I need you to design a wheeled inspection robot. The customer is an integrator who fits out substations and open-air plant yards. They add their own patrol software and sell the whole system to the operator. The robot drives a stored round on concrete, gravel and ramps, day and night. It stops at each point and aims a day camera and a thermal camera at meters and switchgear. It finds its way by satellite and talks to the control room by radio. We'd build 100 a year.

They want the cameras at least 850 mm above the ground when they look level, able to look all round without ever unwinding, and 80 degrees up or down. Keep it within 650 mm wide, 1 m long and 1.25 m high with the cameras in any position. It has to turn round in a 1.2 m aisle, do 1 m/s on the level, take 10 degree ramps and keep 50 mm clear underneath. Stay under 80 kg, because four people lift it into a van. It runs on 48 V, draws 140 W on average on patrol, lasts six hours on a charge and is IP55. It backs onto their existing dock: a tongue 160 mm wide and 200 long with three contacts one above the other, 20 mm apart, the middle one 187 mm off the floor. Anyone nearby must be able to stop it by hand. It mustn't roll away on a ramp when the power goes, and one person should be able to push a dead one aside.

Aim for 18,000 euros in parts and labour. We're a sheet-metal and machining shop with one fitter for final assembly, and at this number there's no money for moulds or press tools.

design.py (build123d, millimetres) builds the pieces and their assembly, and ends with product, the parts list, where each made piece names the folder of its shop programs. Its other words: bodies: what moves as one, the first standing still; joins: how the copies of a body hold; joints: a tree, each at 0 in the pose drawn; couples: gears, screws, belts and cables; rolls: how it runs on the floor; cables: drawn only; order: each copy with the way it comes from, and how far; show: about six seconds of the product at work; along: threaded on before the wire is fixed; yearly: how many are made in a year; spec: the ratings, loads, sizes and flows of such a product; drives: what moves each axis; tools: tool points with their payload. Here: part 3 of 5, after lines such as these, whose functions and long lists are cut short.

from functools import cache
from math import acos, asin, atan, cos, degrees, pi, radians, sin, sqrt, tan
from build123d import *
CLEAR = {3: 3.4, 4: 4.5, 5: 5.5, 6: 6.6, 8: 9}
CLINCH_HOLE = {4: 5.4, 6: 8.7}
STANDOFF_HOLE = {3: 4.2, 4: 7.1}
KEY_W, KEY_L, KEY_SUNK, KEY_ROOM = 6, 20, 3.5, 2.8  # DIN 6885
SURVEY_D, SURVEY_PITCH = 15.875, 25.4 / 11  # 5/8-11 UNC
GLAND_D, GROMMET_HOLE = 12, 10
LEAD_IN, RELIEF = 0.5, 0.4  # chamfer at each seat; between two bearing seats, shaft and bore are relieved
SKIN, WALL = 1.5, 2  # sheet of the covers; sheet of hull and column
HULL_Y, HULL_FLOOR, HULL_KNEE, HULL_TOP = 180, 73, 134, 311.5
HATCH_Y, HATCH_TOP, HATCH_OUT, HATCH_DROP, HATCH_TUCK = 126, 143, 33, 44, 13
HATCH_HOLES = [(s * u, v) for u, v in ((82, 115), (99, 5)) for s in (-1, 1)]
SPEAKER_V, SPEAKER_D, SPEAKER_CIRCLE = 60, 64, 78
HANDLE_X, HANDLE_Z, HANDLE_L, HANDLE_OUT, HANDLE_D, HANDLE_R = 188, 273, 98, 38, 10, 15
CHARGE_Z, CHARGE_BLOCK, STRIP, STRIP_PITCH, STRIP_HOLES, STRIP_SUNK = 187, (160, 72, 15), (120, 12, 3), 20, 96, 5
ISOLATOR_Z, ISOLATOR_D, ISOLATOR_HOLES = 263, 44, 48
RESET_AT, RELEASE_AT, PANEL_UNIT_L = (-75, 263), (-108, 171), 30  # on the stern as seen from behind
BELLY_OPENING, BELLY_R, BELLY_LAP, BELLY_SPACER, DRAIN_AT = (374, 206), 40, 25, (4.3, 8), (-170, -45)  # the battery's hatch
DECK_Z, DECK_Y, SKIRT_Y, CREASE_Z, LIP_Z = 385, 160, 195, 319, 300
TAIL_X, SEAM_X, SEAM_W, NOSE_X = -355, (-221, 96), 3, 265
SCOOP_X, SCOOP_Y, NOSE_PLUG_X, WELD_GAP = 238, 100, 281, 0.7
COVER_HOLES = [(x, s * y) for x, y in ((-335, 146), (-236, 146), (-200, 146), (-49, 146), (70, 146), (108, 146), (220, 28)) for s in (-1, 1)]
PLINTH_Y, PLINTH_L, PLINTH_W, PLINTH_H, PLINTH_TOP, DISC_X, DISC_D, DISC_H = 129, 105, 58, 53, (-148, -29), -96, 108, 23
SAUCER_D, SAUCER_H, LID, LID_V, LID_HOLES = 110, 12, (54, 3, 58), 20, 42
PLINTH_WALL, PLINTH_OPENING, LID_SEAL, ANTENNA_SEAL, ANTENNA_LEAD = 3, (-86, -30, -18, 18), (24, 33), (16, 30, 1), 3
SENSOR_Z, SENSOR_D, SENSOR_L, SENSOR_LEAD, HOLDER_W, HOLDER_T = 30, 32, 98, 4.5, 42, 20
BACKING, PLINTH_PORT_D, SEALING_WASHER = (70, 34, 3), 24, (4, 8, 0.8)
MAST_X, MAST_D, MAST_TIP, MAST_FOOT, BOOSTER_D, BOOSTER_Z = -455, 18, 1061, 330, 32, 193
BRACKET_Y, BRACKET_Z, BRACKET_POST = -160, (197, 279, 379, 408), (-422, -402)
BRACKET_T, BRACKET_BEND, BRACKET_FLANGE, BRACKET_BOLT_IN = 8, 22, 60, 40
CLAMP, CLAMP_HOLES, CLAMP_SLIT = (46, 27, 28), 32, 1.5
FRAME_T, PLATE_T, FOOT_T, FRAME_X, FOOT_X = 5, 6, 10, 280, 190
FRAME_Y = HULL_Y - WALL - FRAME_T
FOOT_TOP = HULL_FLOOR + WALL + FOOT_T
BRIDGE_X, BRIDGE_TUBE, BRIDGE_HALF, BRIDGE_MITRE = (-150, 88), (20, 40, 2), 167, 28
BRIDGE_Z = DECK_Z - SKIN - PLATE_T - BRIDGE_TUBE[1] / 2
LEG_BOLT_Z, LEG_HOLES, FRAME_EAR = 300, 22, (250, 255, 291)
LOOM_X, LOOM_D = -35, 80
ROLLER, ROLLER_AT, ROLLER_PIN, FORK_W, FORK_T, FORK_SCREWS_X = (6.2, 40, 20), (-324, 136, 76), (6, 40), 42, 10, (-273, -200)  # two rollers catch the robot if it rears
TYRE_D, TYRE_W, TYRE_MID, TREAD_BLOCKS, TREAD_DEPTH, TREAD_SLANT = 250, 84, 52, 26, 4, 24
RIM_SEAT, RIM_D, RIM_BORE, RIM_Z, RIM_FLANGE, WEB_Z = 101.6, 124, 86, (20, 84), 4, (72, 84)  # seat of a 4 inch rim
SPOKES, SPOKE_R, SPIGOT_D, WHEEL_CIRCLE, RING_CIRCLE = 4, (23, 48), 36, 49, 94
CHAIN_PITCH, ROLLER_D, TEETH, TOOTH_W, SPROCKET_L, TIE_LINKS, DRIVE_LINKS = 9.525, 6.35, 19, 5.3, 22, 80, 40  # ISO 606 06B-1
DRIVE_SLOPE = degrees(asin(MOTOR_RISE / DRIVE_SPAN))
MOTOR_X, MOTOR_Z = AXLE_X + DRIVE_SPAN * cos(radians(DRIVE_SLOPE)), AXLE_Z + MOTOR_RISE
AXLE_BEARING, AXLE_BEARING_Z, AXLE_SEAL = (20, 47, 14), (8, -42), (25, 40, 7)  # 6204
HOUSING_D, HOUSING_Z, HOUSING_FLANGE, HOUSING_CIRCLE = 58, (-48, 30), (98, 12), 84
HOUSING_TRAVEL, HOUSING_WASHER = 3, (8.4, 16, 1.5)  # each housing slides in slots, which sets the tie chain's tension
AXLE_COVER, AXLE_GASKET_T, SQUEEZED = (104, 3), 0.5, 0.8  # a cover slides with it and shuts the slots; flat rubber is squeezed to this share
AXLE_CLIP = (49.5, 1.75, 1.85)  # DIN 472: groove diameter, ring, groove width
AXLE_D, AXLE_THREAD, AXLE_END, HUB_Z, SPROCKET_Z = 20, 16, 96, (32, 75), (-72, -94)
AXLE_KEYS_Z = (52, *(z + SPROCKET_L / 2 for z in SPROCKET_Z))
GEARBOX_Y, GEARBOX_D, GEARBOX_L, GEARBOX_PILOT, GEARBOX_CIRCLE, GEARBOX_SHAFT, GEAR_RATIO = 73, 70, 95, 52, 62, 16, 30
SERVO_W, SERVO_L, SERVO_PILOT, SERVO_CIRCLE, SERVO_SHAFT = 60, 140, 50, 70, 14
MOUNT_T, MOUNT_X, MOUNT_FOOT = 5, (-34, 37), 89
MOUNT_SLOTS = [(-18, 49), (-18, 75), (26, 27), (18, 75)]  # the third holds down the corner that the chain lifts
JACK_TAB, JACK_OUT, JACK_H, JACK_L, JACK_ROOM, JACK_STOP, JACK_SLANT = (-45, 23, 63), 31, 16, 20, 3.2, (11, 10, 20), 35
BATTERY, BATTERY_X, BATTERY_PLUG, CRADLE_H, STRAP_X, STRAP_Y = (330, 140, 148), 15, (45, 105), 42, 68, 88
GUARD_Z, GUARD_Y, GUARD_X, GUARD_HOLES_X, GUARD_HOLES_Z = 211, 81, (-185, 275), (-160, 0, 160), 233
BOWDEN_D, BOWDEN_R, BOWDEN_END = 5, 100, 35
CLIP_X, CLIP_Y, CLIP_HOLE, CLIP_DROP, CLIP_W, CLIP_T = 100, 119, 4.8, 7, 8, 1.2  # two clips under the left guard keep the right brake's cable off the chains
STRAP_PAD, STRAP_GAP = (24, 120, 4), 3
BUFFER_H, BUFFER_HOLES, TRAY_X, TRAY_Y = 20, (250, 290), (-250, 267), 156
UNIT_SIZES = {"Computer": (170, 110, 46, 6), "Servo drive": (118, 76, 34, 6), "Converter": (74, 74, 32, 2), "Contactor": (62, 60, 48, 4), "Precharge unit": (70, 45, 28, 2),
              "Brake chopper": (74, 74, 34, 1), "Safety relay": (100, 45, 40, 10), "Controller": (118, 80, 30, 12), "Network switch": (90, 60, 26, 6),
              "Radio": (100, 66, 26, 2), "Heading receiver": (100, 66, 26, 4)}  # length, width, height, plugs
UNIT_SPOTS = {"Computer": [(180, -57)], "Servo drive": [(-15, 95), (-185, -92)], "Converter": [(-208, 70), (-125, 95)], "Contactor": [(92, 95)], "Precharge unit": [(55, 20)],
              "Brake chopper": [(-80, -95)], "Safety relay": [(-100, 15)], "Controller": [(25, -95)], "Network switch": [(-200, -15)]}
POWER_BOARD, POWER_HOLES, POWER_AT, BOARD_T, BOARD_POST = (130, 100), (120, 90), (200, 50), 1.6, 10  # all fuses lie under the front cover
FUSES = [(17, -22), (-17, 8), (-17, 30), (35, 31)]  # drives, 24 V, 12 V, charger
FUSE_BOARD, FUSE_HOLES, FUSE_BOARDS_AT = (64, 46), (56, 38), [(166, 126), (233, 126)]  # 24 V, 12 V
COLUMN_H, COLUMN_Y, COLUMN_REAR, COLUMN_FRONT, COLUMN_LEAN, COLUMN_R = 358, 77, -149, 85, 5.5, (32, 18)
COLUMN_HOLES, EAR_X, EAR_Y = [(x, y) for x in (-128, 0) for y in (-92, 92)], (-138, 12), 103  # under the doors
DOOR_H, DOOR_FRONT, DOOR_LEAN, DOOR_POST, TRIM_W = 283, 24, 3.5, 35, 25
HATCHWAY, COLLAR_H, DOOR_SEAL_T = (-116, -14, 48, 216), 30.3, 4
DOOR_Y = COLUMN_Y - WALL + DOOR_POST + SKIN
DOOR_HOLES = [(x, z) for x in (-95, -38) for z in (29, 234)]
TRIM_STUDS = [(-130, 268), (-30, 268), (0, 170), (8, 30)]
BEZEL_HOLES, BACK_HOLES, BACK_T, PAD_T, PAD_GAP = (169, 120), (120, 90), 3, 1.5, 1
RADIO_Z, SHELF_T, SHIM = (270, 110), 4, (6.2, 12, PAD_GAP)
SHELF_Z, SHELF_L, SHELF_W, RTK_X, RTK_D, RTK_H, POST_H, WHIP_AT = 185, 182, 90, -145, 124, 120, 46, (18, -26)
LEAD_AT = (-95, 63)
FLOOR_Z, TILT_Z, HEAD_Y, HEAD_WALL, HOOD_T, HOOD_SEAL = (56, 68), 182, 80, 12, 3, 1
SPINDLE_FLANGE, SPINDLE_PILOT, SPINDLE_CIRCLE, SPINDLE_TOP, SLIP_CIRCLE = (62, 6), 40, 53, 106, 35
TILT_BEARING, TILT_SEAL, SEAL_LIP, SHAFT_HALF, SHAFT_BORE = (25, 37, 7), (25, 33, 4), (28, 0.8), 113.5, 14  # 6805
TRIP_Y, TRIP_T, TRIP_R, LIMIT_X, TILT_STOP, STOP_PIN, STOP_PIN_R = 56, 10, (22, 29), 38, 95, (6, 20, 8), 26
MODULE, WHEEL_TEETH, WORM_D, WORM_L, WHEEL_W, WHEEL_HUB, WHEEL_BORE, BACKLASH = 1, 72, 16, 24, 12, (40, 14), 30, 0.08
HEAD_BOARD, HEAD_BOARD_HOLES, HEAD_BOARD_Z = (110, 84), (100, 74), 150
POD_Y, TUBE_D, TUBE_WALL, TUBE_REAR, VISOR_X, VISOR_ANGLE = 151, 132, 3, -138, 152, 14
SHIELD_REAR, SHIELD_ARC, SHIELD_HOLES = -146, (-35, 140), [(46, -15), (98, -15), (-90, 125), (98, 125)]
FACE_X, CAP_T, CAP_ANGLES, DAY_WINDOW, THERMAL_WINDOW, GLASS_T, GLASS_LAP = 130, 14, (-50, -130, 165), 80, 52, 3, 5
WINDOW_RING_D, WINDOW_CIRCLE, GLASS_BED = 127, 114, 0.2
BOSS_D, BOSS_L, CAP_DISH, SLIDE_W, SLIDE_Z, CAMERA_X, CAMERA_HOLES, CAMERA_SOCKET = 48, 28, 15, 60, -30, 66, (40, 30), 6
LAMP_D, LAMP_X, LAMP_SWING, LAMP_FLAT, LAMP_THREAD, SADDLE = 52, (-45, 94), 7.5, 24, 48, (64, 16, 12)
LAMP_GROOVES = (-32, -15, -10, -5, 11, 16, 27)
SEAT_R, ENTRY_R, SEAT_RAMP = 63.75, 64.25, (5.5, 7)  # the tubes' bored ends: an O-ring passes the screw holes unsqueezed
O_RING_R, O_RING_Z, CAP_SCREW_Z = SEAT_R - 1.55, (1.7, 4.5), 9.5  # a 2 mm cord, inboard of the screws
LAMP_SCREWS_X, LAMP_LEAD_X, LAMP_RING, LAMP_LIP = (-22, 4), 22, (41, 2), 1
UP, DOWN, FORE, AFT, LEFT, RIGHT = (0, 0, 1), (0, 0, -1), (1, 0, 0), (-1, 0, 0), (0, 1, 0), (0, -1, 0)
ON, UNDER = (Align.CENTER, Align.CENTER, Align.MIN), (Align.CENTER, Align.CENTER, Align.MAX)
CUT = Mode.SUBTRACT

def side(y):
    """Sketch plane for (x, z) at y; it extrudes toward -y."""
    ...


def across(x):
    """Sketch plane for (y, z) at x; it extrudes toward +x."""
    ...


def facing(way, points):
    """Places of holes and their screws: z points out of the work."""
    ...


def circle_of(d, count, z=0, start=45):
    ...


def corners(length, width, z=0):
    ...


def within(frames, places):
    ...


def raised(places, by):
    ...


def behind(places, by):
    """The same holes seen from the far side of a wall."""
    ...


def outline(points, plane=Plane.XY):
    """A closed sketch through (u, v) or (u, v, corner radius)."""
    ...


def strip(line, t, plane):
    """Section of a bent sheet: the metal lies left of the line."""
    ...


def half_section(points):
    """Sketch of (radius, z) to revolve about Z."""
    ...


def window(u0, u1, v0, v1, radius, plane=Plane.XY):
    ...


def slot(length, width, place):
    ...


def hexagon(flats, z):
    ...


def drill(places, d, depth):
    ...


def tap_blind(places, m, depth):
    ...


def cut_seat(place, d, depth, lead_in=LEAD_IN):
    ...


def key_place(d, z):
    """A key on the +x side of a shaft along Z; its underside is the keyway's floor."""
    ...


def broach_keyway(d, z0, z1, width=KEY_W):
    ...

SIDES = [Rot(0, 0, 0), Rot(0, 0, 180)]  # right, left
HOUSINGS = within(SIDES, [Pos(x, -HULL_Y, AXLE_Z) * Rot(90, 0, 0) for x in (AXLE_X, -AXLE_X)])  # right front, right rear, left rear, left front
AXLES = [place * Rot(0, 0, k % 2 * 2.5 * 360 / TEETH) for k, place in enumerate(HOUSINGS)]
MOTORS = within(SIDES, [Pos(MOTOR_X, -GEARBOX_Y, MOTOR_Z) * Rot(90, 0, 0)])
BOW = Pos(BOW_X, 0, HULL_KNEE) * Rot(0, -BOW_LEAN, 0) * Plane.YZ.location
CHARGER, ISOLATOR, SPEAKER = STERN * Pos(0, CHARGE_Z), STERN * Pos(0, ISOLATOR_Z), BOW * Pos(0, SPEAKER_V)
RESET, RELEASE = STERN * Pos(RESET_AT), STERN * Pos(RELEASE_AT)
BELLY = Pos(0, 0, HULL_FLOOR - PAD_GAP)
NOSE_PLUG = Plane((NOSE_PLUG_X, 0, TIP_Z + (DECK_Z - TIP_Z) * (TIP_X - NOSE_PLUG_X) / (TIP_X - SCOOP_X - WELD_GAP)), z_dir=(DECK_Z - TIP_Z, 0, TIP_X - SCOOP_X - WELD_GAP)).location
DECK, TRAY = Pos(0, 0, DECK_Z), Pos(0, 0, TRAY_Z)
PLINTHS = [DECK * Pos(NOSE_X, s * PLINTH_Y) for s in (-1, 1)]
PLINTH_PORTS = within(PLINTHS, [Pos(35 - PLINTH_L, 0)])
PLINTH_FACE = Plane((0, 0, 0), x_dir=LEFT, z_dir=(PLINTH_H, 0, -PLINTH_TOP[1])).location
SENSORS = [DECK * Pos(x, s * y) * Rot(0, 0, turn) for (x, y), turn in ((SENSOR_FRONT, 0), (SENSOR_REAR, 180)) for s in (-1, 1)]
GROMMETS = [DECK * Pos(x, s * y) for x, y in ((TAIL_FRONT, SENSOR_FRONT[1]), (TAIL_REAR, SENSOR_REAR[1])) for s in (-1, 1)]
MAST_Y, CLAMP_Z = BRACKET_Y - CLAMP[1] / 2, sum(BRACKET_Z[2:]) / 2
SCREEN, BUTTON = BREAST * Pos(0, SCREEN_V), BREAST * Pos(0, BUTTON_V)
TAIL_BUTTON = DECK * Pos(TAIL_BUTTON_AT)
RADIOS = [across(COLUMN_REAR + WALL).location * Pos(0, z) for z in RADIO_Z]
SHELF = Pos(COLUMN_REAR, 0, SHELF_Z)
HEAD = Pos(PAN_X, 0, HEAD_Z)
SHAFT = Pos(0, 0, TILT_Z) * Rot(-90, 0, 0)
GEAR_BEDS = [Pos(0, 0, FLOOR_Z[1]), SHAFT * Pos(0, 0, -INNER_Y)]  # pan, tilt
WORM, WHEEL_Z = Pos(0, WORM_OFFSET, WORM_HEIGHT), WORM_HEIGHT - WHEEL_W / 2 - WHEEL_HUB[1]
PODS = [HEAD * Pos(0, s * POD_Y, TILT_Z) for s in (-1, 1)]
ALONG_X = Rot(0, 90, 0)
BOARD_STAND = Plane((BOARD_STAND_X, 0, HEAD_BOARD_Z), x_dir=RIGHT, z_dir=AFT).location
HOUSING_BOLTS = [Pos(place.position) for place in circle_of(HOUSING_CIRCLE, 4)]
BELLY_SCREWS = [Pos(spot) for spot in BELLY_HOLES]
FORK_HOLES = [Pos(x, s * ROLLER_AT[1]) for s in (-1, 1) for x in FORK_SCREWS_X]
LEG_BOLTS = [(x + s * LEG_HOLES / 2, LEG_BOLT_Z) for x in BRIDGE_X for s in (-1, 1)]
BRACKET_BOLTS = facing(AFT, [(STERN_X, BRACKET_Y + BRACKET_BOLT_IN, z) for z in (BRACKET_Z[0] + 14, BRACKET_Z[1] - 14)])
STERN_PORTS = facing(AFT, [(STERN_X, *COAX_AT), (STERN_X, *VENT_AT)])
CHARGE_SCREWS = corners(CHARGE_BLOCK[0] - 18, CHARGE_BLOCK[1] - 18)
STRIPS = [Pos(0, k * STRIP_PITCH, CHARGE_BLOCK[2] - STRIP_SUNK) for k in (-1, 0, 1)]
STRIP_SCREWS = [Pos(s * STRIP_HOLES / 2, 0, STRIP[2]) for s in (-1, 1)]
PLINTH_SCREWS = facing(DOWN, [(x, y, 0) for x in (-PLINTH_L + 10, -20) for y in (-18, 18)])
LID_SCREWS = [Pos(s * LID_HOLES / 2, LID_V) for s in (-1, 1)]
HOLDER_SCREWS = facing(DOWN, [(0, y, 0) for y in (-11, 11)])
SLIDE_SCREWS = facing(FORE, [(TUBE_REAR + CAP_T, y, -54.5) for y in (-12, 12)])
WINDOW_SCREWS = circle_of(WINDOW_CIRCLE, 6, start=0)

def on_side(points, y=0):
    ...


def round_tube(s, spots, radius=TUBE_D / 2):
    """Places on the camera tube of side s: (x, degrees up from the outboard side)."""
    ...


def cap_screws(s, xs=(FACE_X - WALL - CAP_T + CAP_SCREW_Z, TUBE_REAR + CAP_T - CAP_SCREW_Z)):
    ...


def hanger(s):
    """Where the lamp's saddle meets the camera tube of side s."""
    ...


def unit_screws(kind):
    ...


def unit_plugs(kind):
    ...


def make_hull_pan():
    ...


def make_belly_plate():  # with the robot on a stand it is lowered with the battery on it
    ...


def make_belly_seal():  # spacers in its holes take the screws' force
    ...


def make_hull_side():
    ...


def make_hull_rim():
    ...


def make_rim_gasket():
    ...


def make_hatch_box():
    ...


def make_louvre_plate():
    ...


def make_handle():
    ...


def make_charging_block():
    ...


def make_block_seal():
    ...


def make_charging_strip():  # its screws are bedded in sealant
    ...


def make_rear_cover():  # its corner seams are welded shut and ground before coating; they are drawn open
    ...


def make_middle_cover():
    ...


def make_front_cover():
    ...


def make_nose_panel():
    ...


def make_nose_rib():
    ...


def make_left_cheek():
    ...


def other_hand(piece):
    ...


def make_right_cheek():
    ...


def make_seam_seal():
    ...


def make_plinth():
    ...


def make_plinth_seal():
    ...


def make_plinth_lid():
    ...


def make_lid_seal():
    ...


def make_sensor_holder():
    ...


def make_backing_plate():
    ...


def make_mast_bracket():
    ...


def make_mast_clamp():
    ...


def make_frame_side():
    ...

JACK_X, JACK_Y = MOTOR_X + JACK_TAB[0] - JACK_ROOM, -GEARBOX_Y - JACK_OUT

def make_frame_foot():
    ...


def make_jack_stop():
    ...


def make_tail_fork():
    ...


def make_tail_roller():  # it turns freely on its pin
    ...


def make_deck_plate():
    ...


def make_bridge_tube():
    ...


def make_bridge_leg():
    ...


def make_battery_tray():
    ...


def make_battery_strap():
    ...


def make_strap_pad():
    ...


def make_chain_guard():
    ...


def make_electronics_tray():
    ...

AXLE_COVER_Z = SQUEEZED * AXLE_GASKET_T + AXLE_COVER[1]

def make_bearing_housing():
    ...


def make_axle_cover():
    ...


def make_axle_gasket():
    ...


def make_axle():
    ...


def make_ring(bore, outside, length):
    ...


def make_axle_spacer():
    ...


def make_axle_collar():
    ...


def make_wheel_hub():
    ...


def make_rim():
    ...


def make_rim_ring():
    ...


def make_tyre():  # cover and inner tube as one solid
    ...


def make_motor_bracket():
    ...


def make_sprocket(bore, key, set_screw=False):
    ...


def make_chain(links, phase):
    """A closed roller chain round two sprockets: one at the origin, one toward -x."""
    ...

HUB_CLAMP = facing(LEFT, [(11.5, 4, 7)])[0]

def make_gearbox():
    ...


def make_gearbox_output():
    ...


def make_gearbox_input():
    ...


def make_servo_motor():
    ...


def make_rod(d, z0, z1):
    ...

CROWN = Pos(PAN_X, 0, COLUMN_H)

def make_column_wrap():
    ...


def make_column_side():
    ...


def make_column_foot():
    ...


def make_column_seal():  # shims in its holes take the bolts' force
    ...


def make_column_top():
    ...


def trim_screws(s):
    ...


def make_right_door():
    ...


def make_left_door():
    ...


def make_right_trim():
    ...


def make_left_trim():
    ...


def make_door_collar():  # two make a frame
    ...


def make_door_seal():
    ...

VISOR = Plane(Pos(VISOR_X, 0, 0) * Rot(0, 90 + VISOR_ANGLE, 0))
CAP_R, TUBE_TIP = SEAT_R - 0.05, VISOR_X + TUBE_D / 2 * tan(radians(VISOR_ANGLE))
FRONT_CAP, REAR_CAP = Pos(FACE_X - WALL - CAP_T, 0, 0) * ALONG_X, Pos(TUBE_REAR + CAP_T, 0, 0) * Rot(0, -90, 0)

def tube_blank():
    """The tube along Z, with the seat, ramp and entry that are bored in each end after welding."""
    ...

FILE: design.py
def make_right_tube():
    with BuildPart() as tube:
        with Locations(ALONG_X):
            add(tube_blank())
        split(bisect_by=VISOR, keep=Keep.BOTTOM)
        drill(facing(LEFT, [(0, TUBE_D / 2, 0)]), BOSS_D + 0.2, 15)
        drill(round_tube(-1, SHIELD_HOLES), 3, 2 * TUBE_WALL)
        drill(cap_screws(-1), CLEAR[3], 2 * TUBE_WALL)
        drill(behind([hanger(-1) * Pos(LAMP_LEAD_X, 0)], 0), 6, 2 * TUBE_WALL)
    return tube.part


def make_left_tube():
    return other_hand(make_right_tube())


def make_right_shield():
    with BuildPart() as sector:
        edge = Plane(Rot(180 - SHIELD_ARC[1], 0, 0))
        revolve(window(SHIELD_REAR, VISOR_X + TUBE_D / 2, TUBE_D / 2, TUBE_D / 2 + SKIN, 0, edge), Axis.X, SHIELD_ARC[1] - SHIELD_ARC[0])
        split(bisect_by=VISOR, keep=Keep.BOTTOM)
    with BuildPart() as shield:
        thicken(sector.faces().sort_by(SortBy.AREA)[-1], -SKIN)  # its edges stand square to the sheet
        drill(raised(round_tube(-1, SHIELD_HOLES), SKIN), 3.6, 2 * SKIN)
    return shield.part


def make_left_shield():
    return other_hand(make_right_shield())


BOSS_SET_SCREW = facing(FORE, [(BOSS_D / 2, 0, BOSS_L - 8)])  # inside the tube and clear of the weld; it bears on the key


def make_tilt_boss():  # bored to size after welding, square to the tube
    with BuildPart() as boss:
        Cylinder(BOSS_D / 2, BOSS_L, align=ON)
        cut_seat(behind([Pos()], 0)[0], TILT_BEARING[0], BOSS_L)
        broach_keyway(TILT_BEARING[0], 0, BOSS_L)
        drill(BOSS_SET_SCREW, 5, 12)
    return boss.part


def cap_rim():
    """A cap's spigot with its O-ring groove, from the inner face (z = 0) outward."""
    (start, end), (near, far), wide = O_RING_Z, SEAT_RAMP, ENTRY_R - 0.1
    return [(CAP_R - 0.3, 0), (CAP_R, LEAD_IN), (CAP_R, start), (O_RING_R, start), (O_RING_R, end), (CAP_R, end), (CAP_R, near + 0.3), (wide, far + 0.3), (wide, CAP_T)]


def front_plate(s, opening):
    seat, ledge, dish = opening / 2 + GLASS_LAP + 0.5, CAP_T - GLASS_T - GLASS_BED, CAP_T - 6
    with BuildPart() as plate:
        revolve(half_section(cap_rim() + [(seat + LEAD_IN, CAP_T), (seat, CAP_T - LEAD_IN), (seat, ledge), (opening / 2, ledge), (opening / 2, dish), (CAP_R - 12, dish), (CAP_R - 12, 0)]), Axis.Z)
        tap_blind(within([FRONT_CAP.inverse()], cap_screws(s)[:3]), 3, TUBE_WALL + 6.5)
        tap_blind(raised(WINDOW_SCREWS, CAP_T), 3, 7)
    return plate.part


def window_ring(opening):
    with BuildPart() as ring:
        add(make_ring(opening, WINDOW_RING_D, WALL))
        drill(raised(WINDOW_SCREWS, WALL), CLEAR[3], WALL)
    return ring.part


def make_day_ring():
    return window_ring(DAY_WINDOW)


def make_thermal_ring():
    return window_ring(THERMAL_WINDOW)


def make_day_plate():
    return front_plate(-1, DAY_WINDOW)


def make_thermal_plate():
    return front_plate(1, THERMAL_WINDOW)


def make_rear_cap():
    with BuildPart() as cap:
        revolve(half_section([(0, CAP_DISH), (CAP_R - 12, CAP_DISH), (CAP_R - 12, 0), *cap_rim(), (TUBE_D / 2 - 0.5, CAP_T), (TUBE_D / 2 - 0.5, CAP_T + 4, 2), (0, CAP_T + 4)]), Axis.Z)
        tap_blind(within([REAR_CAP.inverse()], cap_screws(-1)[3:] + cap_screws(1)[5:]), 3, TUBE_WALL + 6.5)
        tap_blind(within([REAR_CAP.inverse()], SLIDE_SCREWS), 3, 7)
    return cap.part


def make_camera_slide():
    rear, half = TUBE_REAR + CAP_T, SLIDE_W / 2
    with BuildPart() as slide:
        extrude(strip([(rear + 20, SLIDE_Z), (rear, SLIDE_Z), (rear, -59.5)], WALL, side(0)), 17, both=True)
        extrude(strip([(half, -55), (half, SLIDE_Z), (-half, SLIDE_Z), (-half, -55)], WALL, across(rear + 8)), CAMERA_X + 20 - rear)  # its flanges run on the tube
        drill(within([Pos(CAMERA_X, 0, SLIDE_Z)], corners(*CAMERA_HOLES)), CLEAR[3], WALL)
        drill(raised(SLIDE_SCREWS, WALL), CLEAR[3], WALL)
    return slide.part


def make_camera(length, height, lens):
    with BuildPart() as camera:
        extrude(window(-25, 25, SLIDE_Z, SLIDE_Z + height, 3, across(-length / 2)), length)
        with BuildSketch(across(length / 2)):
            Circle(lens / 2)
        extrude(amount=FACE_X - CAMERA_X - length / 2 - 8)
        extrude(window(-7, 7, -2, 7, 1, across(-length / 2)), -CAMERA_SOCKET)  # keyed socket
        drill(behind(corners(*CAMERA_HOLES, SLIDE_Z), 0), 3, 6)
    return camera.part


def make_lamp_saddle():
    with BuildPart() as saddle:
        Box(*SADDLE, align=UNDER)
        drill([Pos(x, 0) for x in LAMP_SCREWS_X], 4, SADDLE[2])
        drill([Pos(LAMP_LEAD_X, 0)], 6, SADDLE[2])
    return saddle.part


LAMP_MOUTH, LAMP_FLOOR, BEZEL_Z = LAMP_X[1] - 6.5, 50, LAMP_X[1] - 18
LAMP_SCREWS = facing(FORE, [(LAMP_D / 2, 0, z) for z in LAMP_SCREWS_X])


def make_lamp_body():
    r, nose, ring, lip = LAMP_D / 2, LAMP_THREAD / 2, LAMP_RING[0] / 2, LAMP_MOUTH + LAMP_LIP  # the lip centres the O-ring under the glass
    with BuildPart() as body:
        revolve(half_section([(0, LAMP_X[0]), (r, LAMP_X[0], 8), (r, BEZEL_Z), (nose - 0.8, BEZEL_Z), (nose - 0.8, BEZEL_Z + 2.5), (nose, BEZEL_Z + 2.5), (nose, LAMP_MOUTH - 0.7), (nose - 0.7, LAMP_MOUTH),
                              (ring, LAMP_MOUTH), (ring, lip), (19.5, lip), (19.5, LAMP_FLOOR), (8, LAMP_FLOOR), (8, LAMP_LEAD_X - 6), (0, LAMP_LEAD_X - 6)]), Axis.Z)
        with Locations(*[(0, 0, z) for z in LAMP_GROOVES]):  # cooling grooves
            add(make_ring(LAMP_D - 3, LAMP_D + 1, 2), mode=CUT)
        extrude(window(-r, r, -SADDLE[0] / 2 - 2, SADDLE[0] / 2 + 2, 0, across(-LAMP_FLAT)), -r, mode=CUT)
        drill(LAMP_SCREWS, CLEAR[4], LAMP_D)
        drill(LAMP_SCREWS, 8, 19)
        drill(facing(AFT, [(-LAMP_FLAT, 0, LAMP_LEAD_X)]), 6, LAMP_FLAT)
    return body.part


def make_lamp_bezel():
    r, thread, lip = LAMP_D / 2 + 1, LAMP_THREAD / 2, LAMP_X[1] - 2
    with BuildPart() as bezel:
        revolve(half_section([(thread, BEZEL_Z), (r, BEZEL_Z), (r, LAMP_X[1] - 1), (r - 1, LAMP_X[1]), (20, LAMP_X[1]), (20, lip), (23.15, lip), (23.15, lip - 2),
                              (thread + 0.2, lip - 2), (thread + 0.2, lip - 6), (thread, lip - 6)]), Axis.Z)
    return bezel.part


def make_lamp_module():
    with BuildPart() as module:
        revolve(half_section([(0, 0), (19.3, 0), (19.3, 36), (18, 36), (5, 16), (0, 16)]), Axis.Z)
    return module.part


# ================================================================ Boards

def bare_board(size, holes):
    with BuildPart() as board:
        Box(*size, BOARD_T, align=ON)
        drill(corners(*holes, BOARD_T), 3.2, BOARD_T)
    return board.part


def make_power_board():
    with BuildPart() as board:
        add(bare_board(POWER_BOARD, POWER_HOLES))
        drill([Pos(u, v, BOARD_T) for u, v in FUSES], 2.4, BOARD_T)  # pegs of the fuse holders
    return board.part


def make_fuse_board():
    return bare_board(FUSE_BOARD, FUSE_HOLES)


def make_head_board():
    return bare_board(HEAD_BOARD, HEAD_BOARD_HOLES)


# ================================================================ Bought units

@cache
def make_unit(kind):
    """An electronic unit with keyed plugs on top and four M4 holes below."""
    length, width, height, _ = UNIT_SIZES[kind]
    with BuildPart() as unit:
        Box(length, width, height, align=ON)
        fillet(unit.edges().filter_by(Axis.Z), 3)
        if kind in ("Computer", "Servo drive", "Converter", "Brake chopper"):
            with Locations(*[(0, s * y, height) for y in range(14, width // 2 - 4, 7) for s in (-1, 1)]):
                Box(length, 4, 8, align=UNDER, mode=CUT)
        with Locations(*unit_plugs(kind)):
            Box(12, 14, 6, align=ON)
        drill(unit_screws(kind), 4, 8)
    return unit.part


def make_battery():
    with BuildPart() as battery:
        Box(*BATTERY, align=ON)
        fillet(battery.edges().filter_by(Axis.Z), 5)
        with Locations((-BATTERY[0] / 2, *BATTERY_PLUG)):  # sockets for power and CAN
            Box(16, 36, 16)
        with Locations(*[(s * BATTERY[0] / 2, 0, BATTERY[2] - 20) for s in (-1, 1)]):  # grips
            Box(30, 90, 20, mode=CUT)
    return battery.part


def make_isolator():
    with BuildPart() as switch:
        extrude(window(-31, 31, -31, 31, 5), 4)
        Cylinder(ISOLATOR_D / 2, 42, align=UNDER)
        Cylinder(19, 12, align=ON)
        Box(10, 42, 28, align=ON)
        drill(corners(ISOLATOR_HOLES, ISOLATOR_HOLES, 4), CLEAR[4], 4)
    return switch.part


def panel_barrel(length):
    """Half section of what a 22 mm panel unit has behind its collar."""
    return [(0, -length), (10, -length), (10, -16), (11, -16), (11, 0)]


def make_reset_button():
    with BuildPart() as button:
        revolve(half_section(panel_barrel(PANEL_UNIT_L) + [(14.5, 0), (14.5, 8), (11.5, 8), (11.5, 6), (0, 6)]), Axis.Z)
    return button.part


def make_brake_release():
    with BuildPart() as release:
        revolve(half_section(panel_barrel(PANEL_UNIT_L) + [(14.5, 0), (14.5, 5), (4, 5), (4, 22), (0, 22)]), Axis.Z)
        extrude(slot(56, 14, Pos(0, 0, 22) * Rot(0, 0, 90)), 10)
    return release.part


def make_loudspeaker():
    with BuildPart() as speaker:
        revolve(half_section([(0, -28), (20, -28), (20, -16), (SPEAKER_D / 2, -4), (SPEAKER_D / 2, 0), (45, 0), (45, 4), (30, 4), (10, -8), (0, -5)]), Axis.Z)
        drill(circle_of(SPEAKER_CIRCLE, 4, 4), CLEAR[4], 4)
    return speaker.part


def make_satellite_antenna():
    r = DISC_D / 2
    with BuildPart() as antenna:
        revolve(half_section([(0, -14), (SURVEY_D / 2, -14), (SURVEY_D / 2, 0), (r, 0, 3), (r, DISC_H - 5, 9), (r / 2, DISC_H, 80), (0, DISC_H)]), Axis.Z)
    return antenna.part


def make_range_sensor():
    return make_rod(SENSOR_D, -HOLDER_T / 2, SENSOR_L - HOLDER_T / 2 - 4)


def make_sensor_bezel():
    with BuildPart() as bezel:
        revolve(half_section([(SENSOR_D / 2, -12), (18.5, -12), (18.5, 0, 2), (13.5, 0), (13.5, -4), (SENSOR_D / 2, -4)]), Axis.Z)
    return bezel.part


def make_mast_antenna():
    length = MAST_TIP - MAST_FOOT
    with BuildPart() as mast:
        revolve(half_section([(0, -10), (SURVEY_D / 2, -10), (SURVEY_D / 2, 0), (10, 0), (10, 16), (7, 16), (7, 34), (MAST_D / 2, 36), (MAST_D / 2, length, 5), (0, length)]), Axis.Z)
    return mast.part


def make_antenna_booster():
    r, length = BOOSTER_D / 2, MAST_FOOT - BOOSTER_Z
    with BuildPart() as booster:
        revolve(half_section([(0, 0), (r, 0, 5), (r, 6 - length, 5), (6, -length), (0, -length)]), Axis.Z)
        drill([Pos()], SURVEY_D, 12)
    return booster.part


# ================================================================ Standard parts

def shank(m, length):
    return [(0, -length), (0.38 * m, -length), (m / 2, 0.12 * m - length)]


@cache
def make_cap_screw(m, length):  # ISO 4762
    r = {3: 5.5, 4: 7, 5: 8.5, 6: 10, 8: 13}[m] / 2
    with BuildPart() as screw:
        revolve(half_section(shank(m, length) + [(m / 2, 0), (r, 0), (r, 0.9 * m), (0.9 * r, m), (0, m)]), Axis.Z)
        extrude(hexagon(0.8 * m, m), -0.55 * m, mode=CUT)
    return screw.part


@cache
def make_button_screw(m, length):  # ISO 7380
    r, h = {3: 5.7, 4: 7.6, 5: 9.5, 6: 10.5, 8: 14}[m] / 2, 0.55 * m
    with BuildPart() as screw:
        revolve(half_section(shank(m, length) + [(m / 2, 0), (r, 0), (r, 0.15 * h), (0.91 * r, 0.4 * h), (0.45 * r, h), (0, h)]), Axis.Z)
        extrude(hexagon(0.62 * m, h), -0.6 * h, mode=CUT)
    return screw.part


@cache
def make_sunk_screw(m, length):  # ISO 10642
    with BuildPart() as screw:
        revolve(half_section(shank(m, length) + [(m / 2, -0.62 * m), (1.12 * m, 0), (0, 0)]), Axis.Z)
        extrude(hexagon(0.62 * m, 0), -0.44 * m, mode=CUT)
    return screw.part


def make_hex_bolt(m, flats, length):  # ISO 4017
    with BuildPart() as bolt:
        revolve(half_section(shank(m, length) + [(m / 2, 0), (0, 0)]), Axis.Z)
        extrude(hexagon(flats, 0), 2 * m / 3)
    return bolt.part


@cache
def make_set_screw(m, length):  # ISO 4026
    with BuildPart() as screw:
        revolve(half_section(shank(m, length) + [(m / 2, 0), (0, 0)]), Axis.Z)
        extrude(hexagon(m / 2, 0), -0.4 * length, mode=CUT)
    return screw.part


@cache
def make_nut(d, flats, height, collar=0):
    with BuildPart() as nut:
        extrude(hexagon(flats, 0), height)
        Cylinder(0.46 * flats, height + collar, align=ON)
        Cylinder(d / 2, height + collar, align=ON, mode=CUT)
    return nut.part


def make_shaft_nut():  # KM6
    with BuildPart() as nut:
        add(make_ring(WHEEL_BORE, 45, 7))
        with PolarLocations(22.5, 4):
            Box(4, 5, 7, align=ON, mode=CUT)
    return nut.part


@cache
def make_clinch_nut(m):
    hole, r, h = {3: (STANDOFF_HOLE[3], 3.15, 1.5), 4: (CLINCH_HOLE[4], 3.95, 2), 6: (CLINCH_HOLE[6], 5.5, 4)}[m]
    with BuildPart() as nut:
        revolve(half_section([(m / 2, -0.9), (hole / 2, -0.9), (hole / 2, 0), (r, 0), (r, h), (m / 2, h)]), Axis.Z)
    return nut.part


def make_insert(m, length):
    with BuildPart() as insert:
        Cylinder(m / 2 + 0.5, length, align=UNDER)
        drill([Pos()], m, length)
    return insert.part


def make_inner_ring(bore, outside, width):  # a ball bearing is drawn as two plain rings
    return make_ring(bore, bore + 0.32 * (outside - bore), width)


def make_outer_ring(bore, outside, width):
    return make_ring(bore + 0.32 * (outside - bore) + 0.1, outside, width)


@cache
def make_lip_seal(bore, outside, width):  # DIN 3760
    r, rim = bore / 2, outside / 2
    with BuildPart() as seal:
        revolve(half_section([(rim, 0), (rim, width), (r + 0.8, width), (r, 0.45 * width), (r, 0.3 * width), (r + 1.5, 0.2 * width), (r + 2, width - 1.2), (rim - 1.2, width - 1.2), (rim - 1.2, 0)]), Axis.Z)
    return seal.part


def make_v_ring():
    """Stretched on the bearing housing, with its lip pressed on the axle cover (z = 0)."""
    r = HOUSING_D / 2 - 0.6
    with BuildPart() as ring:
        revolve(half_section([(r, 7), (r, 1.5), (r + 4.6, -0.6), (r + 5.6, -0.6), (r + 5.6, 1.2), (r + 2.5, 2.8), (r + 5.6, 3.2), (r + 5.6, 7)]), Axis.Z)
    return ring.part


def make_circlip(groove, thickness, _):  # DIN 472
    with BuildPart() as clip:
        Cylinder(groove / 2, thickness, align=UNDER)
        Cylinder(groove / 2 - 4.5, thickness, align=UNDER, mode=CUT)
        with Locations((groove / 2, 0)):
            Box(14, 9, thickness, align=UNDER, mode=CUT)
    return clip.part


def make_shaft_circlip(groove, thickness, _):  # DIN 471
    with BuildPart() as clip:
        add(make_ring(groove, groove + 6, thickness))
        with Locations((groove / 2, 0)):
            Box(8, 3, thickness, align=ON, mode=CUT)
    return clip.part


@cache
def make_key():
    with BuildPart() as key:
        extrude(slot(KEY_L, KEY_W, Pos()), KEY_W)
    return key.part


def make_o_ring(bore, cord):
    with BuildPart() as ring:
        Torus((bore + cord) / 2, cord / 2)
    return ring.part


@cache
def make_gland():
    with BuildPart() as gland:
        revolve(half_section([(3.25, -8), (6, -8), (6, 5.5), (8.4, 5.5), (8.4, 16), (6, 22), (3.25, 22)]), Axis.Z)
        add(make_nut(8, 15, 3.5))
    return gland.part


def make_rubber_mount():
    with BuildPart() as mount:
        revolve(half_section([(0, -8), (2, -8), (2, 0), (7.5, 0), (7.5, BUFFER_H), (2, BUFFER_H), (2, BUFFER_H - 8), (0, BUFFER_H - 8)]), Axis.Z)
    return mount.part


@cache
def make_vent():
    with BuildPart() as vent:
        revolve(half_section([(0, -8), (GLAND_D / 2, -8), (GLAND_D / 2, 0), (8.5, 0), (8.5, 7, 2), (0, 7)]), Axis.Z)
    return vent.part


@cache
def make_grommet(hole, bore):
    r = hole / 2
    with BuildPart() as grommet:
        revolve(half_section([(bore / 2, 3), (r + 2, 2), (r + 2, 0), (r, 0), (r, -SKIN), (r + 1.5, -SKIN), (r, -SKIN - 2), (bore / 2, -SKIN - 2)]), Axis.Z)
    return grommet.part

def make_cable_clip():  # its loop is drawn latched
    r, tip = CLIP_HOLE / 2 - 0.1, SKIN + 7
    wing = [(CLIP_T / 2, 0), (CLIP_T / 2, tip - 1.5), (r - 0.2, SKIN), (r + 0.5, SKIN), (0.8, tip)]
    with BuildPart() as clip:
        revolve(half_section([(0, 1), (r, 1), (r, 0), (CLIP_W / 2, 0), (CLIP_W / 2, -CLIP_T), (0, -CLIP_T)]), Axis.Z)
        extrude(outline(wing + [(-u, v) for u, v in wing[::-1]], across(0)), CLIP_T, both=True)
        Box(CLIP_W - 2, CLIP_T, CLIP_DROP, align=UNDER)
        with Locations(Pos(0, 0, -CLIP_DROP) * ALONG_X):
            Cylinder(BOWDEN_D / 2 + CLIP_T, CLIP_W)
            Cylinder(BOWDEN_D / 2 + 0.1, CLIP_W, mode=CUT)
    return clip.part


def make_drain_valve():  # its lips are drawn shut
    r = GROMMET_HOLE / 2
    with BuildPart() as valve:
        revolve(half_section([(0, 6), (r + 2, 2), (r + 2, 0), (r, 0), (r, -WALL), (r + 1.5, -WALL), (r, -WALL - 1), (r - 2, -WALL - 1), (r - 2, 1), (0, 4)]), Axis.Z)
    return valve.part


# ================================================================ Places

HANDLES = within(SIDES, [Pos(s * HANDLE_X, -HULL_Y, HANDLE_Z) * Rot(90, 0, 0) for s in (-1, 1)])
HATCH_SCREWS = within([BOW], [Pos(u, v, HATCH_OUT) for u, v in HATCH_HOLES])
SPEAKER_SCREWS, ISOLATOR_SCREWS = within([SPEAKER], circle_of(SPEAKER_CIRCLE, 4)), within([ISOLATOR], corners(ISOLATOR_HOLES, ISOLATOR_HOLES))
CLAMP_SCREWS = on_side([(MAST_X + s * CLAMP_HOLES / 2, CLAMP_Z) for s in (-1, 1)], BRACKET_Y)
SERVOS, OUTPUTS, DRIVE_PLANE = raised(MOTORS, -GEARBOX_L), within(MOTORS, [Rot(0, 0, 180 / TEETH)]), HULL_Y + SPROCKET_Z[1] - GEARBOX_Y
HATCHWAY_AT = sum(HATCHWAY[:2]) / 2, sum(HATCHWAY[2:]) / 2
CRADLE = BELLY * Pos(BATTERY_X, 0)
JACKS = within(SIDES, [Pos(JACK_X, JACK_Y, FOOT_TOP + JACK_H) * ALONG_X])
STRAP_SCREWS, BUFFERS = within([CRADLE], corners(2 * STRAP_X, 2 * STRAP_Y, CRADLE_H)), corners(*BUFFER_HOLES, GUARD_Z + SKIN)
CABLE_CLIPS = [Pos(s * CLIP_X, CLIP_Y, GUARD_Z) for s in (-1, 1)]
ROLLERS = [Pos(ROLLER_AT[0], s * ROLLER_AT[1], ROLLER_AT[2]) * Rot(90, 0, 0) for s in (-1, 1)]
UNITS = {kind: [TRAY * Pos(spot) for spot in spots] for kind, spots in UNIT_SPOTS.items()} | {"Radio": [DECK * RADIOS[0]], "Heading receiver": [DECK * RADIOS[1]]}
POWER, *FUSE_BOARDS = (TRAY * Pos(*spot, BOARD_POST - WALL) for spot in (POWER_AT, *FUSE_BOARDS_AT))
BARRELS, DISCS = within(SENSORS, [Pos(0, 0, SENSOR_Z) * ALONG_X]), within(PLINTHS, [Pos(DISC_X, 0, PLINTH_H)])
STOP, RECEIVER = DECK * BUTTON * Pos(0, 0, SKIN + 3), DECK * SHELF * Pos(RTK_X, 0)
STOPS = [STOP, TAIL_BUTTON * Pos(0, 0, 3)]  # front, tail
BEDS = within([HEAD], GEAR_BEDS)
WORMS = within(BEDS, [WORM * ALONG_X])
TILT_ENDS = [HEAD * Plane((0, 0, TILT_Z), x_dir=FORE, z_dir=way).location for way in (RIGHT, LEFT)]
TRIP, CARD, SLIP = HEAD * SHAFT * Pos(0, 0, TRIP_Y), HEAD * BOARD_STAND * Pos(0, 0, BOARD_POST), HEAD * Pos(0, 0, -SPINDLE_FLANGE[1])
SADDLES = [pod * hanger(s) for pod, s in zip(PODS, (-1, 1))]
BOARD_HOLES = within([POWER], corners(*POWER_HOLES)) + within(FUSE_BOARDS, corners(*FUSE_HOLES)) + within([CARD], corners(*HEAD_BOARD_HOLES))
TRIM_SCREWS, LIDS = within([DECK], trim_screws(-1) + trim_screws(1)), within(PLINTHS, [PLINTH_FACE])
LAMPS = within(SADDLES, [Pos(0, 0, -SADDLE[2] - LAMP_FLAT) * ALONG_X])


def both_sides(points, y, frame=Pos()):
    return within([frame], [place for s in (-1, 1) for place in facing((0, s, 0), [(x, s * y, z) for x, z in points])])


def on_pods(places):
    return [pod * place for pod, s in zip(PODS, (-1, 1)) for place in places(s)]


def at(places, piece):
    return [place * piece for place in places]


LEG_STUDS = behind(both_sides(LEG_BOLTS, FRAME_Y + FRAME_T), 0)

if __name__ == "__main__":
    assembly = Compound(children=[
        Location() * make_hull_pan(),  # Hull pan-1
        *at([Pos(0, -HULL_Y), Pos(0, HULL_Y - WALL)], make_hull_side()),  # Hull side
        Pos(0, 0, HULL_TOP) * make_hull_rim(),  # Hull rim-1
        Pos(0, 0, HULL_TOP + SKIN) * make_rim_gasket(),  # Rim gasket-1
        BOW * make_hatch_box(),  # Hatch box-1
        BOW * Pos(0, 0, HATCH_OUT) * make_louvre_plate(),  # Louvre plate-1
        *at(behind(HATCH_SCREWS, SKIN), make_clinch_nut(4)),  # Hatch nut
        *at(raised(HATCH_SCREWS, SKIN), make_button_screw(4, 8)),  # Hatch screw
        *at(behind(SPEAKER_SCREWS + ISOLATOR_SCREWS + within([CHARGER], CHARGE_SCREWS), WALL), make_clinch_nut(4)),  # Hull nut
        SPEAKER * make_loudspeaker(),  # Loudspeaker-1
        ISOLATOR * make_isolator(),  # Isolator-1
        *at(raised(SPEAKER_SCREWS + ISOLATOR_SCREWS, 4), make_button_screw(4, 10)),  # Panel screw
        CHARGER * make_charging_block(),  # Charging block-1
        CHARGER * make_block_seal(),  # Block seal-1
        *at(within([CHARGER], STRIPS), make_charging_strip()),  # Charging strip
        *at(within([CHARGER], within(STRIPS, STRIP_SCREWS)), make_sunk_screw(3, 20)),  # Strip screw
        *at(behind(within([CHARGER], within(STRIPS, STRIP_SCREWS)), CHARGE_BLOCK[2] - STRIP_SUNK + STRIP[2] - PAD_GAP), make_nut(3, 5.5, 2.4, 1.6)),  # Strip nut
        *at(within([CHARGER], raised(CHARGE_SCREWS, CHARGE_BLOCK[2] - STRIP_SUNK)), make_button_screw(4, 16)),  # Block screw with thread lock
        STERN_PORTS[0] * make_gland(),  # Cable gland-1
        STERN_PORTS[1] * make_vent(),  # Breather vent-1
        *at(behind(STERN_PORTS, WALL), make_nut(GLAND_D, 17, 4)),  # Gland nut
        RESET * make_reset_button(),  # Reset button-1
        RELEASE * make_brake_release(),  # Brake release-1
        *at(behind([RESET, RELEASE], WALL), make_nut(22, 28, 6)),  # Stern nut
        *at(HANDLES, make_handle()),  # Handle
        *at(behind(within(HANDLES, [Pos(s * HANDLE_L / 2, 0) for s in (-1, 1)]), WALL + FRAME_T), make_button_screw(6, 16)),  # Handle screw

        *at([Pos(0, -FRAME_Y - FRAME_T), Pos(0, FRAME_Y)], make_frame_side()),  # Frame side
        *at(raised(SIDES, FOOT_TOP), make_frame_foot()),  # Frame foot
        *at(within(SIDES, [Pos(JACK_X, JACK_Y, FOOT_TOP)]), make_jack_stop()),  # Jack stop
        *at([Pos(0, s * ROLLER_AT[1]) for s in (-1, 1)], make_tail_fork()),  # Tail fork
        *at(raised(ROLLERS, -ROLLER[2] / 2), make_tail_roller()),  # Tail roller
        *at(raised(ROLLERS, -ROLLER_PIN[1] / 2), make_rod(ROLLER_PIN[0], 0, ROLLER_PIN[1])),  # Roller pin
        *at(behind(raised(FORK_HOLES, HULL_FLOOR), FORK_T), make_button_screw(6, 20)),  # Fork screw
        Pos(0, 0, DECK_Z - SKIN) * make_deck_plate(),  # Deck plate-1
        *at([Pos(x, 0, BRIDGE_Z) for x in BRIDGE_X], make_bridge_tube()),  # Bridge tube
        *at([Pos(x, s * (FRAME_Y - FRAME_T / 2), LEG_BOLT_Z) for x in BRIDGE_X for s in (-1, 1)], make_bridge_leg()),  # Bridge leg
        *at(LEG_STUDS, make_rod(6, 0, 20)),  # Leg stud
        *at(raised(LEG_STUDS, 2 * FRAME_T), make_ring(6.4, 12, 1.6)),  # Leg washer
        *at(raised(LEG_STUDS, 2 * FRAME_T + 1.6), make_nut(6, 10, 5.2, 1.8)),  # Leg nut
        *at(behind([DECK * Pos(x, y) for x, y in COLUMN_HOLES], SKIN + PLATE_T), make_clinch_nut(6)),  # Deck nut

        *at(HOUSINGS, make_bearing_housing()),  # Bearing housing
        *at(HOUSINGS, make_axle_gasket()),  # Axle gasket
        *at(raised(HOUSINGS, AXLE_COVER_Z - AXLE_COVER[1]), make_axle_cover()),  # Axle cover
        *at(within(HOUSINGS, raised(HOUSING_BOLTS, AXLE_COVER_Z)), make_ring(*HOUSING_WASHER)),  # Housing washer
        *at(within(HOUSINGS, raised(HOUSING_BOLTS, AXLE_COVER_Z + HOUSING_WASHER[2])), make_button_screw(8, 25)),  # Housing bolt
        *at(raised(HOUSINGS, AXLE_COVER_Z), make_v_ring()),  # Housing V-ring
        *at(within(HOUSINGS, [Pos(0, 0, z) for z in AXLE_BEARING_Z]), make_outer_ring(*AXLE_BEARING)),  # Axle bearing outer
        *at(within(HOUSINGS, [Pos(0, 0, z) for z in AXLE_BEARING_Z]), make_inner_ring(*AXLE_BEARING)),  # Axle bearing inner
        *at(raised(HOUSINGS, HOUSING_Z[1] - AXLE_SEAL[2]), make_lip_seal(*AXLE_SEAL)),  # Axle seal
        *at(raised(HOUSINGS, AXLE_BEARING_Z[1]), make_circlip(*AXLE_CLIP)),  # Axle circlip
        *at(AXLES, make_axle()),  # Axle
        *at(raised(AXLES, AXLE_BEARING_Z[1] + AXLE_BEARING[2]), make_axle_spacer()),  # Axle spacer
        *at(raised(AXLES, SPROCKET_Z[0] + SPROCKET_L), make_axle_collar()),  # Axle collar
        *at(within(AXLES, [key_place(AXLE_D, z) for z in AXLE_KEYS_Z]), make_key()),  # Axle key
        *at(within(AXLES, [Pos(0, 0, z) for z in SPROCKET_Z]), make_sprocket(AXLE_D, KEY_W)),  # Axle sprocket
        *at(behind(AXLES, -SPROCKET_Z[1]), make_ring(9, 28, 3)),  # End washer
        *at(behind(AXLES, 3 - SPROCKET_Z[1]), make_button_screw(8, 20)),  # End screw with thread lock
        *at(AXLES, make_wheel_hub()),  # Wheel hub
        *at(raised(AXLES, HUB_Z[1]), make_ring(17, 30, 3)),  # Hub washer
        *at(raised(AXLES, HUB_Z[1] + 3), make_nut(AXLE_THREAD, 24, 11, 5)),  # Hub nut
        *at(AXLES, make_rim()),  # Rim
        *at(raised(AXLES, RIM_Z[0] - RIM_FLANGE), make_rim_ring()),  # Rim ring
        *at(within(AXLES, behind(circle_of(RING_CIRCLE, 6, RIM_Z[0]), RIM_FLANGE)), make_cap_screw(4, 12)),  # Ring screw
        *at(raised(AXLES, TYRE_MID), make_tyre()),  # Tyre
        *at(within(AXLES, circle_of(WHEEL_CIRCLE, SPOKES, WEB_Z[1])), make_button_screw(5, 20)),  # Wheel bolt

        *at(MOTORS, make_motor_bracket()),  # Motor bracket
        *at(within(SIDES, [Pos(MOTOR_X + x, -GEARBOX_Y - z, FOOT_TOP + MOUNT_T) for x, z in MOUNT_SLOTS]), make_ring(6.4, 12, 1.6)),  # Slot washer
        *at(within(SIDES, [Pos(MOTOR_X + x, -GEARBOX_Y - z, FOOT_TOP + MOUNT_T + 1.6) for x, z in MOUNT_SLOTS]), make_cap_screw(6, 16)),  # Slot screw
        *at(raised(JACKS, JACK_L), make_hex_bolt(6, 10, JACK_L)),  # Jack screw
        *at(raised(JACKS, JACK_ROOM + MOUNT_T), make_nut(6, 10, 5.2)),  # Jack nut
        *at(MOTORS, make_gearbox()),  # Gearbox
        *at(OUTPUTS, make_gearbox_output()),  # Gearbox output
        *at(raised(SERVOS, 5), make_gearbox_input()),  # Gearbox input
        *at(within(raised(SERVOS, 5), [HUB_CLAMP]), make_cap_screw(4, 16)),  # Input clamp screw
        *at(within(MOTORS, circle_of(GEARBOX_CIRCLE, 4, MOUNT_T)), make_button_screw(5, 12)),  # Gearbox screw
        *at(SERVOS, make_servo_motor()),  # Servo motor
        *at(SERVOS, make_rod(SERVO_SHAFT, -60, 30)),  # Servo shaft
        *at(within(SERVOS, behind(circle_of(SERVO_CIRCLE, 4), 7)), make_cap_screw(5, 16)),  # Servo screw
        *at(raised(OUTPUTS, DRIVE_PLANE), make_sprocket(GEARBOX_SHAFT, 5, True)),  # Motor sprocket
        *at(within(OUTPUTS, facing(LEFT, [(0, GEARBOX_SHAFT / 2 + 12, DRIVE_PLANE + 15)])), make_set_screw(6, 12)),  # Sprocket set screw
        *at(within(MOTORS, [Pos(0, 0, DRIVE_PLANE) * Rot(0, 0, DRIVE_SLOPE)]), make_chain(DRIVE_LINKS, 0.5 - DRIVE_SLOPE * TEETH / 360)),  # Drive chain
        *at(raised(HOUSINGS[::2], SPROCKET_Z[0]), make_chain(TIE_LINKS, 0)),  # Tie chain

        BELLY * make_belly_plate(),  # Belly plate-1
        BELLY * make_belly_seal(),  # Belly seal-1
        *at(within([BELLY], BELLY_SCREWS), make_ring(*BELLY_SPACER, PAD_GAP)),  # Belly spacer
        *at(raised(BELLY_SCREWS[4:], HULL_FLOOR + WALL), make_clinch_nut(4)),  # Belly nut
        *at(behind(within([BELLY], BELLY_SCREWS), WALL), make_ring(*SEALING_WASHER)),  # Belly washer
        *at(behind(within([BELLY], BELLY_SCREWS), WALL + SEALING_WASHER[2]), make_button_screw(4, 14)),  # Belly screw
        *at(behind([BELLY * Pos(DRAIN_AT)], WALL), make_drain_valve()),  # Drain valve
        CRADLE * make_battery_tray(),  # Battery tray-1
        CRADLE * Pos(0, 0, WALL) * make_battery(),  # Battery-1
        *at([CRADLE * Pos(s * STRAP_X, 0, CRADLE_H) for s in (-1, 1)], make_battery_strap()),  # Battery strap
        *at([CRADLE * Pos(s * STRAP_X, 0, WALL + BATTERY[2] + STRAP_GAP) for s in (-1, 1)], make_strap_pad()),  # Strap pad
        *at(behind(STRAP_SCREWS, WALL), make_clinch_nut(4)),  # Strap nut
        *at(raised(STRAP_SCREWS, WALL), make_button_screw(4, 8)),  # Strap screw
        *at(SIDES, make_chain_guard()),  # Chain guard
        *at(within(SIDES, behind(on_side([(x, GUARD_HOLES_Z) for x in GUARD_HOLES_X], -FRAME_Y), SKIN)), make_button_screw(4, 6)),  # Guard screw
        *at(behind(BUFFERS, SKIN), make_clinch_nut(4)),  # Guard nut
        *at(CABLE_CLIPS, make_cable_clip()),  # Cable clip
        *at(BUFFERS, make_rubber_mount()),  # Rubber mount
        TRAY * make_electronics_tray(),  # Electronics tray-1
        *at(raised(BUFFERS, BUFFER_H + WALL), make_button_screw(4, 8)),  # Tray screw
        *at(UNITS["Computer"], make_unit("Computer")),  # Computer
        *at(UNITS["Servo drive"], make_unit("Servo drive")),  # Servo drive
        UNITS["Converter"][0] * make_unit("Converter"),  # Converter 24 V-1
        UNITS["Converter"][1] * make_unit("Converter"),  # Converter 12 V-1
        *at(UNITS["Contactor"], make_unit("Contactor")),  # Contactor
        *at(UNITS["Precharge unit"], make_unit("Precharge unit")),  # Precharge unit
        *at(UNITS["Brake chopper"], make_unit("Brake chopper")),  # Brake chopper
        *at(UNITS["Safety relay"], make_unit("Safety relay")),  # Safety relay
        *at(UNITS["Controller"], make_unit("Controller")),  # Controller
        *at(UNITS["Network switch"], make_unit("Network switch")),  # Network switch
        *at([place for kind in UNIT_SPOTS for place in raised(within(UNITS[kind], unit_screws(kind)), WALL)], make_button_screw(4, 8)),  # Unit screw with thread lock
        POWER * make_power_board(),  # Power board-1
        *at(FUSE_BOARDS, make_fuse_board()),  # Fuse board
        CARD * make_head_board(),  # Head board-1
        *at(raised(BOARD_HOLES, -BOARD_POST), make_ring(3, STANDOFF_HOLE[3], BOARD_POST)),  # Board standoff
        *at(raised(BOARD_HOLES, BOARD_T), make_button_screw(3, 6)),  # Board screw

        Location() * make_rear_cover(),  # Rear cover-1
        Location() * make_middle_cover(),  # Middle cover-1
        Location() * make_front_cover(),  # Front cover-1
        Location() * make_nose_panel(),  # Nose panel-1
        NOSE_PLUG * make_grommet(GROMMET_HOLE, 0),  # Nose plug-1
        *at([Pos(0, s * (SCOOP_Y - SKIN / 2)) for s in (-1, 1)], make_nose_rib()),  # Nose rib
        Location() * make_right_cheek(),  # Right cheek-1
        Location() * make_left_cheek(),  # Left cheek-1
        *at([Pos(x, 0) for x in SEAM_X], make_seam_seal()),  # Seam seal
        *at([DECK * Pos(x, y) for x, y in COVER_HOLES], make_ring(*SEALING_WASHER)),  # Sealing washer
        *at([DECK * Pos(x, y, SEALING_WASHER[2]) for x, y in COVER_HOLES], make_button_screw(4, 8)),  # Cover screw
        DECK * Pos(LOOM_X, 0) * make_grommet(LOOM_D, LOOM_D - 8),  # Loom grommet-1
        *at(PLINTHS, make_plinth()),  # Plinth
        *at(raised(PLINTHS, PAD_GAP - PAD_T), make_plinth_seal()),  # Plinth seal
        *at(LIDS, make_plinth_lid()),  # Plinth lid
        *at(within(LIDS, [Pos(0, LID_V, -PAD_GAP)]), make_lid_seal()),  # Lid seal
        *at(within(LIDS, LID_SCREWS), make_insert(4, 6)),  # Lid insert
        *at(within(LIDS, raised(LID_SCREWS, SKIN)), make_button_screw(4, 8)),  # Lid screw
        *at(within(PLINTHS, PLINTH_SCREWS), make_insert(4, 6)),  # Plinth insert
        *at(raised(within(PLINTHS, PLINTH_SCREWS), SKIN), make_ring(*SEALING_WASHER)),  # Plinth washer
        *at(raised(within(PLINTHS, PLINTH_SCREWS), SKIN + SEALING_WASHER[2]), make_button_screw(4, 8)),  # Plinth screw
        *at(PLINTH_PORTS, make_grommet(PLINTH_PORT_D, ANTENNA_LEAD)),  # Plinth grommet
        *at(raised(DISCS, -SQUEEZED * ANTENNA_SEAL[2]), make_ring(*ANTENNA_SEAL)),  # Antenna seal
        *at(DISCS, make_satellite_antenna()),  # Satellite antenna
        *at(behind(DISCS, 3), make_nut(SURVEY_D, 24, 8)),  # Antenna nut
        *at(SENSORS, make_sensor_holder()),  # Sensor holder
        *at(raised(SENSORS, -SKIN), make_backing_plate()),  # Backing plate
        *at(raised(within(SENSORS, HOLDER_SCREWS), SKIN + BACKING[2]), make_ring(*SEALING_WASHER)),  # Holder washer
        *at(raised(within(SENSORS, HOLDER_SCREWS), SKIN + BACKING[2] + SEALING_WASHER[2]), make_button_screw(4, 12)),  # Holder screw
        *at(raised(SENSORS, SENSOR_Z + SENSOR_D / 2 + 5), make_set_screw(4, 5)),  # Holder set screw
        *at(BARRELS, make_range_sensor()),  # Range sensor
        *at(raised(BARRELS, SENSOR_L - HOLDER_T / 2), make_sensor_bezel()),  # Sensor bezel
        *at(raised(BARRELS, SENSOR_L - HOLDER_T / 2), make_rod(27, -4, -0.5)),  # Sensor transducer
        *at(GROMMETS, make_grommet(GROMMET_HOLE, SENSOR_LEAD)),  # Grommet

        Location() * make_mast_bracket(),  # Mast bracket-1
        *at(behind(BRACKET_BOLTS, WALL), make_clinch_nut(6)),  # Bracket nut
        *at(raised(BRACKET_BOLTS, BRACKET_T), make_button_screw(6, 16)),  # Bracket bolt
        Pos(MAST_X, MAST_Y, CLAMP_Z) * make_mast_clamp(),  # Mast clamp-1
        *at(behind(CLAMP_SCREWS, BRACKET_T), make_cap_screw(4, 35)),  # Clamp screw
        Pos(MAST_X, MAST_Y, MAST_FOOT) * make_mast_antenna(),  # Mast antenna-1
        Pos(MAST_X, MAST_Y, MAST_FOOT) * make_antenna_booster(),  # Antenna booster-1

        DECK * make_column_wrap(),  # Column wrap-1
        *at([DECK * Pos(0, -COLUMN_Y), DECK * Pos(0, COLUMN_Y - WALL)], make_column_side()),  # Column side
        DECK * Pos(0, 0, PAD_GAP) * make_column_foot(),  # Column foot-1
        DECK * Pos(0, 0, PAD_GAP - PAD_T) * make_column_seal(),  # Column seal-1
        *at([DECK * Pos(x, y) for x, y in COLUMN_HOLES], make_ring(*SHIM)),  # Column shim
        DECK * CROWN * Pos(0, 0, -WALL) * make_column_top(),  # Column top-1
        *at([DECK * Pos(x, y, PLATE_T + PAD_GAP) for x, y in COLUMN_HOLES], make_cap_screw(6, 20)),  # Column bolt
        DECK * Pos(*LEAD_AT, COLUMN_H) * make_gland(),  # Cable gland-2
        *at(both_sides(DOOR_HOLES, COLUMN_Y - WALL, DECK), make_ring(4, STANDOFF_HOLE[4], DOOR_POST)),  # Door standoff
        *at(within([DECK * Pos(HATCHWAY_AT[0], s * (COLUMN_Y + COLLAR_H / 2), HATCHWAY_AT[1]) for s in (-1, 1)], [Rot(0, 0, 0), Rot(0, 180, 0)]), make_door_collar()),  # Door collar
        *at([DECK * Pos(HATCHWAY_AT[0], s * (DOOR_Y - SKIN), HATCHWAY_AT[1]) * Rot(90 * s, 0, 0) for s in (-1, 1)], make_door_seal()),  # Door seal
        DECK * make_right_door(),  # Right door-1
        DECK * make_left_door(),  # Left door-1
        DECK * make_right_trim(),  # Right trim-1
        DECK * make_left_trim(),  # Left trim-1
        *at(behind(both_sides(TRIM_STUDS, DOOR_Y + SKIN, DECK), 0), make_rod(3, 0, 8)),  # Trim stud
        *at(behind(both_sides(TRIM_STUDS, DOOR_Y, DECK), SKIN), make_nut(3, 5.5, 2.4, 1.6)),  # Trim nut
        *at(behind(TRIM_SCREWS, 2 * SKIN), make_clinch_nut(4)),  # Door nut
        *at(TRIM_SCREWS, make_button_screw(4, 8)),  # Trim screw
        *at(both_sides(DOOR_HOLES, DOOR_Y, DECK), make_button_screw(4, 8)),  # Door screw
